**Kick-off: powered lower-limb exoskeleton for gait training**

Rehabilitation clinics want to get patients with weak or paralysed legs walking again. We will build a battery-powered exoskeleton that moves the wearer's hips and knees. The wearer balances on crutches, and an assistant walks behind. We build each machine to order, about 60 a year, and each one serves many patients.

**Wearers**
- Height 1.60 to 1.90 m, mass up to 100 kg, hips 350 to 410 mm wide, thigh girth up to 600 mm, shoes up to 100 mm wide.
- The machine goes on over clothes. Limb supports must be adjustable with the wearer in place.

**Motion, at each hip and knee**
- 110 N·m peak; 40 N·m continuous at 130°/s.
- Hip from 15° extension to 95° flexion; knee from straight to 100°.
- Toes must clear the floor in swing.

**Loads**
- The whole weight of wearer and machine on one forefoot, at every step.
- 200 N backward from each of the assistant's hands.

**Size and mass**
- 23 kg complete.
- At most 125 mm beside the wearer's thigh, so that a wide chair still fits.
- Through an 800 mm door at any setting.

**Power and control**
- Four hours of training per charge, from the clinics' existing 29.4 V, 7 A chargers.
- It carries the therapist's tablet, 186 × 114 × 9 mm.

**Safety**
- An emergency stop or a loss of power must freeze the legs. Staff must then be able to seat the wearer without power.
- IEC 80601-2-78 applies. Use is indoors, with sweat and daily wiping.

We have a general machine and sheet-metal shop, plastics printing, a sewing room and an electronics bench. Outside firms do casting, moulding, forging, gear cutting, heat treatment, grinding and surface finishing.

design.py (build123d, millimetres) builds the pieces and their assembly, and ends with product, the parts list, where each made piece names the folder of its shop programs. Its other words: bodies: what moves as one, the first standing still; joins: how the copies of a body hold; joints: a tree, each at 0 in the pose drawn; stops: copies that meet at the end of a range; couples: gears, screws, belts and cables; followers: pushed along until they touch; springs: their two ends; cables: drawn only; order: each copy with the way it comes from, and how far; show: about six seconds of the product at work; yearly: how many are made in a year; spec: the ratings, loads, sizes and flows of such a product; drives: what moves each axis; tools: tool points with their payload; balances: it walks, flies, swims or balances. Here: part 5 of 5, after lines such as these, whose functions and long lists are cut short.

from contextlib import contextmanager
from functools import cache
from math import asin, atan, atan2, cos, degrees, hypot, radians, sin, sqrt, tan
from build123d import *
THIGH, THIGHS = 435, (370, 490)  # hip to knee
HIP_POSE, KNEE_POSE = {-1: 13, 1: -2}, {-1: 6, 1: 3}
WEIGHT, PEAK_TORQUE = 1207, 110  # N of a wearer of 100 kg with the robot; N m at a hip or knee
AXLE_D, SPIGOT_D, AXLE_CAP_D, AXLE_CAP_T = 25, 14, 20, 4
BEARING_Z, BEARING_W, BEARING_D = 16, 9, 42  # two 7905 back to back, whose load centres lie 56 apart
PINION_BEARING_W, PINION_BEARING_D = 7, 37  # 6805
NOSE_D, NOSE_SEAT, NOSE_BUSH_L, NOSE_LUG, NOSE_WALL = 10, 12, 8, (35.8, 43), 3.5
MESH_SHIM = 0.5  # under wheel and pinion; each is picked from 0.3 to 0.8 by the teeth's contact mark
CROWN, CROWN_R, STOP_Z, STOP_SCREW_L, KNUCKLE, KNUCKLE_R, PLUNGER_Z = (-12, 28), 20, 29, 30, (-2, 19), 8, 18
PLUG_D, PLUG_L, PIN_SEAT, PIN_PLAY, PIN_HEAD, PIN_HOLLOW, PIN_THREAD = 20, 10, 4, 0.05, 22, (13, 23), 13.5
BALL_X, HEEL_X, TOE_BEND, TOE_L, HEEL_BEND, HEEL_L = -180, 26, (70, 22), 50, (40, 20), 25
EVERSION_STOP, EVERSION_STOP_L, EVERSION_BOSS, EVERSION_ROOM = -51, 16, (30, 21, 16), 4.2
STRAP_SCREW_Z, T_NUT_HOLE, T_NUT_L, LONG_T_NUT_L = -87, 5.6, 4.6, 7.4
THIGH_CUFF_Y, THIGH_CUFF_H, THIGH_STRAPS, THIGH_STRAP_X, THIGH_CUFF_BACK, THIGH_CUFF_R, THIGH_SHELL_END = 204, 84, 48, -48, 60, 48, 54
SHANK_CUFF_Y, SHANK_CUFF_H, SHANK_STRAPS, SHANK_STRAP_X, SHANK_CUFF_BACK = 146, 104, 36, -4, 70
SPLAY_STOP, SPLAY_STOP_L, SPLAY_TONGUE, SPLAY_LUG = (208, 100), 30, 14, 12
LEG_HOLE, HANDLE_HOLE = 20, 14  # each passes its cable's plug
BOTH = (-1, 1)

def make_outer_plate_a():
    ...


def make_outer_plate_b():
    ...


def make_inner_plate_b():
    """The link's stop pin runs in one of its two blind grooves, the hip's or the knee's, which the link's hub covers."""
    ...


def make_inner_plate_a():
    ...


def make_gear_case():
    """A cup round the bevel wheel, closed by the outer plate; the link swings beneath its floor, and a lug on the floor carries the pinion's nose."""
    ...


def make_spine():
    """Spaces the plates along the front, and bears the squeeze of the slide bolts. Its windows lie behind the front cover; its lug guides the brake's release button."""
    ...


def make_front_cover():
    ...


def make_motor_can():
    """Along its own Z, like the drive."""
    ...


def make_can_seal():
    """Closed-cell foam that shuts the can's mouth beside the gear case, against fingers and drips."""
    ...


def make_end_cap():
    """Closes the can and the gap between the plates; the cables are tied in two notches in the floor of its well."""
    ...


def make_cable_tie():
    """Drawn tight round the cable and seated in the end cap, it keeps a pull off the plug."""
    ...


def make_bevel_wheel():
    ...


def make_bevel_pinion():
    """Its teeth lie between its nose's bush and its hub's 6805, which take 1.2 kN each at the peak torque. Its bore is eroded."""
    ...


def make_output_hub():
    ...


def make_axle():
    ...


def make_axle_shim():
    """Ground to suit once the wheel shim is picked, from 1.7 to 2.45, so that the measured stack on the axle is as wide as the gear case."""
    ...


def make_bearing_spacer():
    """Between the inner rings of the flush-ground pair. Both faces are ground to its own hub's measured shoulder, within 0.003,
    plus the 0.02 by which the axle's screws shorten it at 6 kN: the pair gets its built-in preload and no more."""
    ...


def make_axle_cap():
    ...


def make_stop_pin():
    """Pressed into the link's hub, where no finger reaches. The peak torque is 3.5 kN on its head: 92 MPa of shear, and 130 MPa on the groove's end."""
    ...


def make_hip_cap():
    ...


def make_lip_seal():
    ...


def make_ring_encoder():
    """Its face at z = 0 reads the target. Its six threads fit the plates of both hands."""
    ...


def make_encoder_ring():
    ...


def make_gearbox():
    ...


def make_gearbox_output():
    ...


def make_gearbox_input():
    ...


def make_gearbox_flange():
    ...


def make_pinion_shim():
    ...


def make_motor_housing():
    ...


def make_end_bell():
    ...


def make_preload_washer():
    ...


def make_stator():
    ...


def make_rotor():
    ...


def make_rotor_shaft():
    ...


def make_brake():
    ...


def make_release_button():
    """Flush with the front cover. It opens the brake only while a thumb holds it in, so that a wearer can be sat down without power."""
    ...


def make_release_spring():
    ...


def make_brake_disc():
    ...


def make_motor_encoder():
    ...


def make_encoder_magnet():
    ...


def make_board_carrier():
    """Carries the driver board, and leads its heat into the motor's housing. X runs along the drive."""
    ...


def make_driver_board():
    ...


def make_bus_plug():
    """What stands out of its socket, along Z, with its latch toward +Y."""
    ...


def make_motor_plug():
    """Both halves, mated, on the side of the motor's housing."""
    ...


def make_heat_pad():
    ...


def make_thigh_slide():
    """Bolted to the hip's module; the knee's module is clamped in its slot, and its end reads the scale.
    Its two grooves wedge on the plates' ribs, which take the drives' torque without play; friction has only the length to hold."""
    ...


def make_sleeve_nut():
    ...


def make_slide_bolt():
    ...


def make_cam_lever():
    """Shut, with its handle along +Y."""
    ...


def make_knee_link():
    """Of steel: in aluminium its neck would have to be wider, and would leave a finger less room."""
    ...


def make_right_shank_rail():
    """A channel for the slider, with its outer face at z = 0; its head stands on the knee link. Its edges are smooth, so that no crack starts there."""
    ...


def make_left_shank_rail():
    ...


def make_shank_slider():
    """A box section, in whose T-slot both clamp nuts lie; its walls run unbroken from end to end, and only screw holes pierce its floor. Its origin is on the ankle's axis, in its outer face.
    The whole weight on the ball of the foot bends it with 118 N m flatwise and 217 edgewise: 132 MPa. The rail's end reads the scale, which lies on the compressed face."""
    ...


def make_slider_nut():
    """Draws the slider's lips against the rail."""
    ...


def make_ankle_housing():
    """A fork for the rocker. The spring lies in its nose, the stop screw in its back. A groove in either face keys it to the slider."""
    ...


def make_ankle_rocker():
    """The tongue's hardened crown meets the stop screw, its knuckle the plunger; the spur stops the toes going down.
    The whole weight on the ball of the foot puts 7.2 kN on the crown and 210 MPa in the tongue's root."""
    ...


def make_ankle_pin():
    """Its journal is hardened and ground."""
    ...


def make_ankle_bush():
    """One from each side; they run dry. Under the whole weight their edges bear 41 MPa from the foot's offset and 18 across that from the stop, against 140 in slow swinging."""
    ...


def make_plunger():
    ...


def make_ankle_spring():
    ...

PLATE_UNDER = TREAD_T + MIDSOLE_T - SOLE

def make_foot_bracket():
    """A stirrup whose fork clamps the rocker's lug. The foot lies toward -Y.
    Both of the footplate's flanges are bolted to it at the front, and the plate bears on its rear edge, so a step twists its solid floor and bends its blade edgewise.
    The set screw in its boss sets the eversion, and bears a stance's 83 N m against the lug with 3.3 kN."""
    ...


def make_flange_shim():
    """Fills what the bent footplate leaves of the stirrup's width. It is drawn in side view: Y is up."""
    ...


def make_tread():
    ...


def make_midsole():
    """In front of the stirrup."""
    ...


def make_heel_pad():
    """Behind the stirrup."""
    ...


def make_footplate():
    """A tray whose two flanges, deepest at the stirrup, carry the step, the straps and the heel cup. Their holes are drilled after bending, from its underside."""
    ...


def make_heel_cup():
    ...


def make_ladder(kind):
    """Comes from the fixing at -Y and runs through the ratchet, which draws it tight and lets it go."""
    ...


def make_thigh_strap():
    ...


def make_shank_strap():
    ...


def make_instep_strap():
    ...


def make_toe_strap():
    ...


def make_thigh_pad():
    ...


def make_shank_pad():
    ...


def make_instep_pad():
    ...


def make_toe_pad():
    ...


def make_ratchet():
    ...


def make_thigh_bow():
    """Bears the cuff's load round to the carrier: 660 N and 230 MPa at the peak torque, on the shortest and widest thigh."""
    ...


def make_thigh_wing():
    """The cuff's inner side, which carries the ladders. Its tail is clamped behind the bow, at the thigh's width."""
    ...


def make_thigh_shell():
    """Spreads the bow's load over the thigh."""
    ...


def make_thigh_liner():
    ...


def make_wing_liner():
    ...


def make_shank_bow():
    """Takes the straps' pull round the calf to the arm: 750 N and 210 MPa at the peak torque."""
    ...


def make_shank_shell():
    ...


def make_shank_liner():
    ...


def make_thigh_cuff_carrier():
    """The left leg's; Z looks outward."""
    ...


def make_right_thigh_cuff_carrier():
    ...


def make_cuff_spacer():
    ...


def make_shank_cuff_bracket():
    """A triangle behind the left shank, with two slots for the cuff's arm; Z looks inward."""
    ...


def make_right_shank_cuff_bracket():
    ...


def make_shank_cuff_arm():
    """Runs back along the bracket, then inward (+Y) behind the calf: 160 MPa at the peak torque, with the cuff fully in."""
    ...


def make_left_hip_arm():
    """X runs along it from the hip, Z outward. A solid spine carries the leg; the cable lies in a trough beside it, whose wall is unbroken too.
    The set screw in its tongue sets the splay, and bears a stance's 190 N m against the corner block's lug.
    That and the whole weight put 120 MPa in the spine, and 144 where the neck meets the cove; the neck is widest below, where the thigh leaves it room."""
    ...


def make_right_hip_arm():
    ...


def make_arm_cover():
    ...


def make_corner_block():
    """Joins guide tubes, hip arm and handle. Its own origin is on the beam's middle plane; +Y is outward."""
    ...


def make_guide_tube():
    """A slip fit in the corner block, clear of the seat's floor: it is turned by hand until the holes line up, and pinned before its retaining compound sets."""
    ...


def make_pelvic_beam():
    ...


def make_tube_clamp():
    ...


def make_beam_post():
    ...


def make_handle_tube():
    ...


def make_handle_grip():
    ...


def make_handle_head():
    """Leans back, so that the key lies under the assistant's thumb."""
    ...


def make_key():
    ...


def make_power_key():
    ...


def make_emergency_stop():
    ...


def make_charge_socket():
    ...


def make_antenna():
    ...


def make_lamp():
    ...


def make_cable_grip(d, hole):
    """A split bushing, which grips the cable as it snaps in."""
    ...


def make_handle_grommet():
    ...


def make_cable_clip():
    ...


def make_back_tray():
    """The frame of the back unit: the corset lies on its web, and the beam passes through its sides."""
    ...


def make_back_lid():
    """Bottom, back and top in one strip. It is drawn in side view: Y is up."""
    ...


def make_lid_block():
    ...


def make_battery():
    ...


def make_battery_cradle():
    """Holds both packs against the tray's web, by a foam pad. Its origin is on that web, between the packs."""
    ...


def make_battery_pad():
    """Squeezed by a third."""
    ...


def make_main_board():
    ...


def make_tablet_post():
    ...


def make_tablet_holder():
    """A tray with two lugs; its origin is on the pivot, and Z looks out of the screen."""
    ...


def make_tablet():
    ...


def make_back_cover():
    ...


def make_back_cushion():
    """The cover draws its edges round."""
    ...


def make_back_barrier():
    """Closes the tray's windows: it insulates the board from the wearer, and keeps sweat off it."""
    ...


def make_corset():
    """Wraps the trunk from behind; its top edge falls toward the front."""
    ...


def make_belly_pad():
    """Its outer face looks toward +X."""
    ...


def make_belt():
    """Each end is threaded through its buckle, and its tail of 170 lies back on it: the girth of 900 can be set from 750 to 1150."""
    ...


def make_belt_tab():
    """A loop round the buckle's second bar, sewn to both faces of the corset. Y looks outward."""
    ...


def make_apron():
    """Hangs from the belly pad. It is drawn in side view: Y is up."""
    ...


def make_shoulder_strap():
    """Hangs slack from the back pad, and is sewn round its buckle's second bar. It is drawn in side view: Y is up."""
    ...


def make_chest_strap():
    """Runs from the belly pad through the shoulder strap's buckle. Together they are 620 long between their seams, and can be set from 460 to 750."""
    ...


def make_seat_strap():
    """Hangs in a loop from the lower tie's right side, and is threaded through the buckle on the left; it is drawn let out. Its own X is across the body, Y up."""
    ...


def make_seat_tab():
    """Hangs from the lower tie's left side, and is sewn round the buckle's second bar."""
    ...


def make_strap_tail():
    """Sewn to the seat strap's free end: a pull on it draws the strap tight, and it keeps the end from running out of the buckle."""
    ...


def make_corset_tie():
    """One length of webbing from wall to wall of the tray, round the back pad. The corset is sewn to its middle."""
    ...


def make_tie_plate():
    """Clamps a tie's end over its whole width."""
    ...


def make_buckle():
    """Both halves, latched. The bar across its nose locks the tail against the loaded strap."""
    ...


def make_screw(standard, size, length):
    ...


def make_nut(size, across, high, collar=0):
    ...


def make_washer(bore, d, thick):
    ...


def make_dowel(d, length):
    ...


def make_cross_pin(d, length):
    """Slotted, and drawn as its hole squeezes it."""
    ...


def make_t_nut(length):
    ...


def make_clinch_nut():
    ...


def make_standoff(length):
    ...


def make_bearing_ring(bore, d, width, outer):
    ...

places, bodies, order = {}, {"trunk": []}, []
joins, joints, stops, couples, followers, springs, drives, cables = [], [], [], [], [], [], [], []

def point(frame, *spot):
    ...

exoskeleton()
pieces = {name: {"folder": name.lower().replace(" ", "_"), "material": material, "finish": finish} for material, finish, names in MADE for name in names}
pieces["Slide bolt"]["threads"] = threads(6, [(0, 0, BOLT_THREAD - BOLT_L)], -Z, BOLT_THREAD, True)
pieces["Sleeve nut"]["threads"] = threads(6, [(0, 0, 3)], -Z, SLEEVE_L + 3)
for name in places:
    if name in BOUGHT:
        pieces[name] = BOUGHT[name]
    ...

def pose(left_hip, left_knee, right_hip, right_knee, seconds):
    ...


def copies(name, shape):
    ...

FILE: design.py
if __name__ == "__main__":
    assembly = Compound(children=[
        *copies("Back tray", make_back_tray()),  # Back tray
        *copies("Main board", make_main_board()),  # Main board
        *copies("Key", make_key()),  # Key
        *copies("Power key", make_power_key()),  # Power key
        *copies("Charge socket", make_charge_socket()),  # Charge socket
        *copies("Lamp", make_lamp()),  # Lamp
        *copies("Cable clip", make_cable_clip()),  # Cable clip
        *copies("Corset tie", make_corset_tie()),  # Corset tie
        *copies("Beam post", make_beam_post()),  # Beam post
        *copies("Pelvic beam", make_pelvic_beam()),  # Pelvic beam
        *copies("Lid block", make_lid_block()),  # Lid block
        *copies("Battery cradle", make_battery_cradle()),  # Battery cradle
        *copies("Battery pad", make_battery_pad()),  # Battery pad
        *copies("Battery", make_battery()),  # Battery
        *copies("Corner block", make_corner_block()),  # Corner block
        *copies("Guide tube", make_guide_tube()),  # Guide tube
        *copies("Handle tube", make_handle_tube()),  # Handle tube
        *copies("Handle grommet", make_handle_grommet()),  # Handle grommet
        *copies("Handle grip", make_handle_grip()),  # Handle grip
        *copies("Handle head", make_handle_head()),  # Handle head
        *copies("Tube clamp", make_tube_clamp()),  # Tube clamp
        *copies("Emergency stop", make_emergency_stop()),  # Emergency stop
        *copies("Back lid", make_back_lid()),  # Back lid
        *copies("Tablet post", make_tablet_post()),  # Tablet post
        *copies("Tablet holder", make_tablet_holder()),  # Tablet holder
        *copies("Tablet", make_tablet()),  # Tablet
        *copies("Gear case", make_gear_case()),  # Gear case
        *copies("Lip seal", make_lip_seal()),  # Lip seal
        *copies("Output hub", make_output_hub()),  # Output hub
        *copies("Bearing spacer", make_bearing_spacer()),  # Bearing spacer
        *copies("Left hip arm", make_left_hip_arm()),  # Left hip arm
        *copies("Bevel wheel", make_bevel_wheel()),  # Bevel wheel
        *copies("Encoder ring", make_encoder_ring()),  # Encoder ring
        *copies("Axle", make_axle()),  # Axle
        *copies("Axle shim", make_axle_shim()),  # Axle shim
        *copies("Inner plate B", make_inner_plate_b()),  # Inner plate B
        *copies("Stop pin", make_stop_pin()),  # Stop pin
        *copies("Spine", make_spine()),  # Spine
        *copies("Outer plate B", make_outer_plate_b()),  # Outer plate B
        *copies("Ring encoder", make_ring_encoder()),  # Ring encoder
        *copies("Axle cap", make_axle_cap()),  # Axle cap
        *copies("Hip cap", make_hip_cap()),  # Hip cap
        *copies("Front cover", make_front_cover()),  # Front cover
        *copies("Gearbox", make_gearbox()),  # Gearbox
        *copies("Gearbox output", make_gearbox_output()),  # Gearbox output
        *copies("Gearbox input", make_gearbox_input()),  # Gearbox input
        *copies("Gearbox flange", make_gearbox_flange()),  # Gearbox flange
        *copies("Bevel pinion", make_bevel_pinion()),  # Bevel pinion
        *copies("Motor housing", make_motor_housing()),  # Motor housing
        *copies("Stator", make_stator()),  # Stator
        *copies("Rotor shaft", make_rotor_shaft()),  # Rotor shaft
        *copies("Rotor", make_rotor()),  # Rotor
        *copies("Preload washer", make_preload_washer()),  # Preload washer
        *copies("End bell", make_end_bell()),  # End bell
        *copies("Brake", make_brake()),  # Brake
        *copies("Brake disc", make_brake_disc()),  # Brake disc
        *copies("Encoder magnet", make_encoder_magnet()),  # Encoder magnet
        *copies("Motor encoder", make_motor_encoder()),  # Motor encoder
        *copies("Board carrier", make_board_carrier()),  # Board carrier
        *copies("Heat pad", make_heat_pad()),  # Heat pad
        *copies("Driver board", make_driver_board()),  # Driver board
        *copies("Motor can", make_motor_can()),  # Motor can
        *copies("Cable tie", make_cable_tie()),  # Cable tie
        *copies("End cap", make_end_cap()),  # End cap
        *copies("Arm cover", make_arm_cover()),  # Arm cover
        *copies("Knee link", make_knee_link()),  # Knee link
        *copies("Inner plate A", make_inner_plate_a()),  # Inner plate A
        *copies("Outer plate A", make_outer_plate_a()),  # Outer plate A
        *copies("Left shank rail", make_left_shank_rail()),  # Left shank rail
        *copies("Ankle housing", make_ankle_housing()),  # Ankle housing
        *copies("Ankle rocker", make_ankle_rocker()),  # Ankle rocker
        *copies("Ankle bush", make_ankle_bush()),  # Ankle bush
        *copies("Shank slider", make_shank_slider()),  # Shank slider
        *copies("Slider nut", make_slider_nut()),  # Slider nut
        *copies("Ankle pin", make_ankle_pin()),  # Ankle pin
        *copies("Plunger", make_plunger()),  # Plunger
        *copies("Ankle spring", make_ankle_spring()),  # Ankle spring
        *copies("Footplate", make_footplate()),  # Footplate
        *copies("Heel cup", make_heel_cup()),  # Heel cup
        *copies("Foot bracket", make_foot_bracket()),  # Foot bracket
        *copies("Flange shim", make_flange_shim()),  # Flange shim
        *copies("T nut", make_t_nut(T_NUT_L)),  # T nut
        *copies("Instep strap", make_instep_strap()),  # Instep strap
        *copies("Instep pad", make_instep_pad()),  # Instep pad
        *copies("Ratchet", make_ratchet()),  # Ratchet
        *copies("Toe strap", make_toe_strap()),  # Toe strap
        *copies("Toe pad", make_toe_pad()),  # Toe pad
        *copies("Tread", make_tread()),  # Tread
        *copies("Shank cuff bracket", make_shank_cuff_bracket()),  # Shank cuff bracket
        *copies("Shank shell", make_shank_shell()),  # Shank shell
        *copies("Shank liner", make_shank_liner()),  # Shank liner
        *copies("Shank strap", make_shank_strap()),  # Shank strap
        *copies("Shank pad", make_shank_pad()),  # Shank pad
        *copies("Shank cuff arm", make_shank_cuff_arm()),  # Shank cuff arm
        *copies("Thigh slide", make_thigh_slide()),  # Thigh slide
        *copies("Sleeve nut", make_sleeve_nut()),  # Sleeve nut
        *copies("Slide bolt", make_slide_bolt()),  # Slide bolt
        *copies("Cam lever", make_cam_lever()),  # Cam lever
        *copies("Cuff spacer", make_cuff_spacer()),  # Cuff spacer
        *copies("Thigh cuff carrier", make_thigh_cuff_carrier()),  # Thigh cuff carrier
        *copies("Thigh shell", make_thigh_shell()),  # Thigh shell
        *copies("Thigh bow", make_thigh_bow()),  # Thigh bow
        *copies("Thigh liner", make_thigh_liner()),  # Thigh liner
        *copies("Thigh strap", make_thigh_strap()),  # Thigh strap
        *copies("Thigh pad", make_thigh_pad()),  # Thigh pad
        *copies("Right hip arm", make_right_hip_arm()),  # Right hip arm
        *copies("Right shank rail", make_right_shank_rail()),  # Right shank rail
        *copies("Back cover", make_back_cover()),  # Back cover
        *copies("Back cushion", make_back_cushion()),  # Back cushion
        *copies("Corset", make_corset()),  # Corset
        *copies("Belt tab", make_belt_tab()),  # Belt tab
        *copies("Belly pad", make_belly_pad()),  # Belly pad
        *copies("Apron", make_apron()),  # Apron
        *copies("Belt", make_belt()),  # Belt
        *copies("Buckle", make_buckle()),  # Buckle
        *copies("Shoulder strap", make_shoulder_strap()),  # Shoulder strap
        *copies("Chest strap", make_chest_strap()),  # Chest strap
        *copies("Seat strap", make_seat_strap()),  # Seat strap
        *copies("Seat tab", make_seat_tab()),  # Seat tab
        *copies("Strap tail", make_strap_tail()),  # Strap tail
        *copies("Pinion shim", make_pinion_shim()),  # Pinion shim
        *copies("Can seal", make_can_seal()),  # Can seal
        *copies("Motor plug", make_motor_plug()),  # Motor plug
        *copies("Bus plug", make_bus_plug()),  # Bus plug
        *copies("Release button", make_release_button()),  # Release button
        *copies("Release spring", make_release_spring()),  # Release spring
        *copies("Midsole", make_midsole()),  # Midsole
        *copies("Heel pad", make_heel_pad()),  # Heel pad
        *copies("Thigh wing", make_thigh_wing()),  # Thigh wing
        *copies("Wing liner", make_wing_liner()),  # Wing liner
        *copies("Shank bow", make_shank_bow()),  # Shank bow
        *copies("Right thigh cuff carrier", make_right_thigh_cuff_carrier()),  # Right thigh cuff carrier
        *copies("Right shank cuff bracket", make_right_shank_cuff_bracket()),  # Right shank cuff bracket
        *copies("Tie plate", make_tie_plate()),  # Tie plate
        *copies("Back barrier", make_back_barrier()),  # Back barrier
        *copies("Antenna", make_antenna()),  # Antenna
        *copies("Bearing 6805 inner", make_bearing_ring(AXLE_D, PINION_BEARING_D, PINION_BEARING_W, False)),  # Bearing 6805 inner
        *copies("Bearing 6805 outer", make_bearing_ring(AXLE_D, PINION_BEARING_D, PINION_BEARING_W, True)),  # Bearing 6805 outer
        *copies("Bearing 688 inner", make_bearing_ring(8, 16, 5, False)),  # Bearing 688 inner
        *copies("Bearing 688 outer", make_bearing_ring(8, 16, 5, True)),  # Bearing 688 outer
        *copies("Bearing 7905 inner", make_bearing_ring(AXLE_D, BEARING_D, BEARING_W, False)),  # Bearing 7905 inner
        *copies("Bearing 7905 outer", make_bearing_ring(AXLE_D, BEARING_D, BEARING_W, True)),  # Bearing 7905 outer
        *copies("Black button screw M3x6", make_screw("ISO7380", 3, 6)),  # Black button screw M3x6
        *copies("Black button screw M4x10", make_screw("ISO7380", 4, 10)),  # Black button screw M4x10
        *copies("Black button screw M4x8", make_screw("ISO7380", 4, 8)),  # Black button screw M4x8
        *copies("Black button screw M5x10", make_screw("ISO7380", 5, 10)),  # Black button screw M5x10
        *copies("Black button screw M5x14", make_screw("ISO7380", 5, 14)),  # Black button screw M5x14
        *copies("Black button screw M6x12", make_screw("ISO7380", 6, 12)),  # Black button screw M6x12
        *copies("Black button screw M6x16", make_screw("ISO7380", 6, 16)),  # Black button screw M6x16
        *copies("Black cap screw M6x45", make_screw("ISO4762", 6, 45)),  # Black cap screw M6x45
        *copies("Black cap screw M8x50", make_screw("ISO4762", 8, 50)),  # Black cap screw M8x50
        *copies("Black sunk screw M5x12", make_screw("ISO10642", 5, 12)),  # Black sunk screw M5x12
        *copies("Black sunk screw M5x45", make_screw("ISO10642", 5, 45)),  # Black sunk screw M5x45
        *copies("Black sunk screw M6x16", make_screw("ISO10642", 6, 16)),  # Black sunk screw M6x16
        *copies("Black sunk screw M6x20", make_screw("ISO10642", 6, 20)),  # Black sunk screw M6x20
        *copies("Black washer M6", make_washer(6.4, 12, 1.6)),  # Black washer M6
        *copies("Button screw M3x25", make_screw("ISO7380", 3, 25)),  # Button screw M3x25
        *copies("Button screw M3x5", make_screw("ISO7380", 3, 5)),  # Button screw M3x5
        *copies("Button screw M3x6", make_screw("ISO7380", 3, 6)),  # Button screw M3x6
        *copies("Button screw M3x8", make_screw("ISO7380", 3, 8)),  # Button screw M3x8
        *copies("Button screw M4x10", make_screw("ISO7380", 4, 10)),  # Button screw M4x10
        *copies("Button screw M4x12", make_screw("ISO7380", 4, 12)),  # Button screw M4x12
        *copies("Button screw M4x16", make_screw("ISO7380", 4, 16)),  # Button screw M4x16
        *copies("Button screw M4x6", make_screw("ISO7380", 4, 6)),  # Button screw M4x6
        *copies("Button screw M4x8", make_screw("ISO7380", 4, 8)),  # Button screw M4x8
        *copies("Button screw M5x35", make_screw("ISO7380", 5, 35)),  # Button screw M5x35
        *copies("Button screw M6x16", make_screw("ISO7380", 6, 16)),  # Button screw M6x16
        *copies("Button screw M8x20", make_screw("ISO7380", 8, 20)),  # Button screw M8x20
        *copies("Button screw M8x25", make_screw("ISO7380", 8, 25)),  # Button screw M8x25
        *copies("Cap fixing screw", make_screw("TAPPING", 2.9, 6.5)),  # Cap fixing screw
        *copies("Cap screw M3x5", make_screw("ISO4762", 3, 5)),  # Cap screw M3x5
        *copies("Cap screw M4x12", make_screw("ISO4762", 4, 12)),  # Cap screw M4x12
        *copies("Cap screw M4x45", make_screw("ISO4762", 4, 45)),  # Cap screw M4x45
        *copies("Cap screw M6x30", make_screw("ISO4762", 6, 30)),  # Cap screw M6x30
        *copies("Cap screw M8x30", make_screw("ISO4762", 8, 30)),  # Cap screw M8x30
        *copies("Clinch nut M5", make_clinch_nut()),  # Clinch nut M5
        *copies("Dowel 3x24", make_dowel(3, 24)),  # Dowel 3x24
        *copies("Dowel 4x10", make_dowel(4, 10)),  # Dowel 4x10
        *copies("Dowel 4x40", make_dowel(4, 40)),  # Dowel 4x40
        *copies("Cross pin", make_cross_pin(5, 30)),  # Cross pin
        *copies("Eversion screw", make_screw("ISO4026", 8, EVERSION_STOP_L)),  # Eversion screw
        *copies("Friction washer", make_washer(5.1, 10, 2)),  # Friction washer
        *copies("Handle cable grip", make_cable_grip(3, HANDLE_HOLE)),  # Handle cable grip
        *copies("Hex bolt M6x12", make_screw("ISO4017", 6, 12)),  # Hex bolt M6x12
        *copies("Instep ladder", make_ladder("Instep")),  # Instep ladder
        *copies("Leg cable grip", make_cable_grip(6, LEG_HOLE)),  # Leg cable grip
        *copies("Lock nut M4", make_nut(4, 7, 3.2, 1.8)),  # Lock nut M4
        *copies("Lock nut M5", make_nut(5, 8, 4.7, 1.5)),  # Lock nut M5
        *copies("Lock nut M6", make_nut(6, 10, 5.2, 1.8)),  # Lock nut M6
        *copies("Long T nut", make_t_nut(LONG_T_NUT_L)),  # Long T nut
        *copies("Pinion bush", make_washer(NOSE_D, NOSE_SEAT, NOSE_BUSH_L)),  # Pinion bush
        *copies("Shank ladder", make_ladder("Shank")),  # Shank ladder
        *copies("Splay screw", make_screw("ISO4026", 8, SPLAY_STOP_L)),  # Splay screw
        *copies("Spring plug", make_screw("ISO4026", PLUG_D, PLUG_L)),  # Spring plug
        *copies("Standoff M3x6", make_standoff(6)),  # Standoff M3x6
        *copies("Standoff M3x8", make_standoff(8)),  # Standoff M3x8
        *copies("Stop screw", make_screw("ISO4026", 10, STOP_SCREW_L)),  # Stop screw
        *copies("Sunk screw M3x10", make_screw("ISO10642", 3, 10)),  # Sunk screw M3x10
        *copies("Sunk screw M3x8", make_screw("ISO10642", 3, 8)),  # Sunk screw M3x8
        *copies("Sunk screw M4x10", make_screw("ISO10642", 4, 10)),  # Sunk screw M4x10
        *copies("Sunk screw M4x8", make_screw("ISO10642", 4, 8)),  # Sunk screw M4x8
        *copies("Sunk screw M5x35", make_screw("ISO10642", 5, 35)),  # Sunk screw M5x35
        *copies("Sunk screw M6x16", make_screw("ISO10642", 6, 16)),  # Sunk screw M6x16
        *copies("Sunk screw M6x25", make_screw("ISO10642", 6, 25)),  # Sunk screw M6x25
        *copies("Thigh ladder", make_ladder("Thigh")),  # Thigh ladder
        *copies("Thin nut M10", make_nut(10, 16, 5)),  # Thin nut M10
        *copies("Toe ladder", make_ladder("Toe")),  # Toe ladder
        *copies("Washer M4", make_washer(4.3, 9, 0.8)),  # Washer M4
        *copies("Washer M5", make_washer(5.3, 10, 1)),  # Washer M5
        *copies("Washer M8", make_washer(8.4, 16, 1.6)),  # Washer M8
        *copies("Wheel shim", make_washer(AXLE_D + 0.1, 35, MESH_SHIM)),  # Wheel shim
    ])

# Supply and signals:
#   Battery rail, 25.55 V (29.4 V full), 2 x 20 A: each pack through its own 20 A fuse on the main board, which reads its thermistor.
#   The charging socket joins it through a 10 A fuse and a diode; a plugged charger holds the relay open.
#   Drive rail, the same voltage, 28 A rated and 40 A peak: through the main board's 40 A relay, after a precharge. Above 32 V a chopper, behind two thermal fuses, burns what the motors generate.
#   The emergency stop in the right handle has two contacts. One feeds the relay's coil; the other the stop line, the only supply of every brake and gate driver.
#   Logic rails, 5 V 1 A and 3.3 V 0.5 A: a step-down converter and a regulator on every board, the main board's behind a 3 A fuse; 12 V 0.1 A for each driver's gates.
#   Each leg: one 6 mm cable (6 x 0.5 mm2, a CAN pair and the stop line) from a 20 A fuse on the main board to the hip's driver, and one on from there to the knee's.
#   Each driver draws 10 A at most: three phases to its stator (7.5 A rated, 18 A for two seconds), a switched output to its brake (0.4 A), inputs for both encoders.
#   Without the stop line every brake closes; the sprung button in each front cover opens it for as long as it is held in.
#   Keys, lamps, power key and the left handle's stop key go to the main board; the tablet has its own cell and is linked by radio, through the antenna on the right side.
product = {
    "name": "Powered lower-limb exoskeleton",
    "yearly": 60,
    "pieces": pieces,
    "bodies": bodies,
    "joins": joins,
    "joints": joints,
    "stops": stops,
    "couples": couples,
    "followers": followers,
    "springs": springs,
    "drives": drives,
    "cables": cables,
    "order": order,
    # The cuffs carry the limbs of a wearer of 100 kg. Walking asks less than the rated torque; a straight leg held level asks more, and is within the peak.
    "tools": [{"on": f"{shell} shell-{k + 1}", "at": point(place, 0, 0, 0), "payload_kg": kg} for shell, kg in (("Thigh", 10), ("Shank", 6)) for k, place in enumerate(places[f"{shell} shell"])],
    "balances": True,  # it walks, but the wearer's crutches or an assistant keep it upright
    "show": [
        pose(4, 4, 26, 58, 0.8), pose(-8, 8, 26, 6, 0.7), pose(26, 58, 4, 4, 0.8), pose(26, 6, -8, 8, 0.7),
        pose(4, 4, 80, 95, 1.2), pose(4, 6, 10, 8, 0.9), pose(80, 95, 4, 4, 1.2), pose(HIP_POSE[-1], KNEE_POSE[-1], HIP_POSE[1], KNEE_POSE[1], 0.9),
    ],
    "spec": {"grams": 23000, "volts": 25.55, "run_hours": 4, "loads": [
        *[{"joint": drive["joint"], "newton_metres": drive["peak"]} for drive in drives],
        *[{"on": f"Handle grip-{k}", "newtons": 200, "way": [1, 0, 0]} for k in (1, 2)],  # an assistant steadies a wearer of 100 kg
        *[{"on": piece, "newtons": round(1000 * PEAK_TORQUE / lever), "way": [s, 0, 0], "at": point(places[piece[:-2]][0], 0, 0, 0)}
          for piece, lever in (("Thigh bow-1", THIGHS[0] - THIGH_CUFF_Y), ("Shank bow-1", SHANK_CUFF_Y)) for s in BOTH],
        {"on": "Footplate-2", "newtons": WEIGHT, "way": [0, 0, 1], "at": point(places["Footplate"][1], BALL_X, PLATE_UNDER, 0)},
    ]},
}
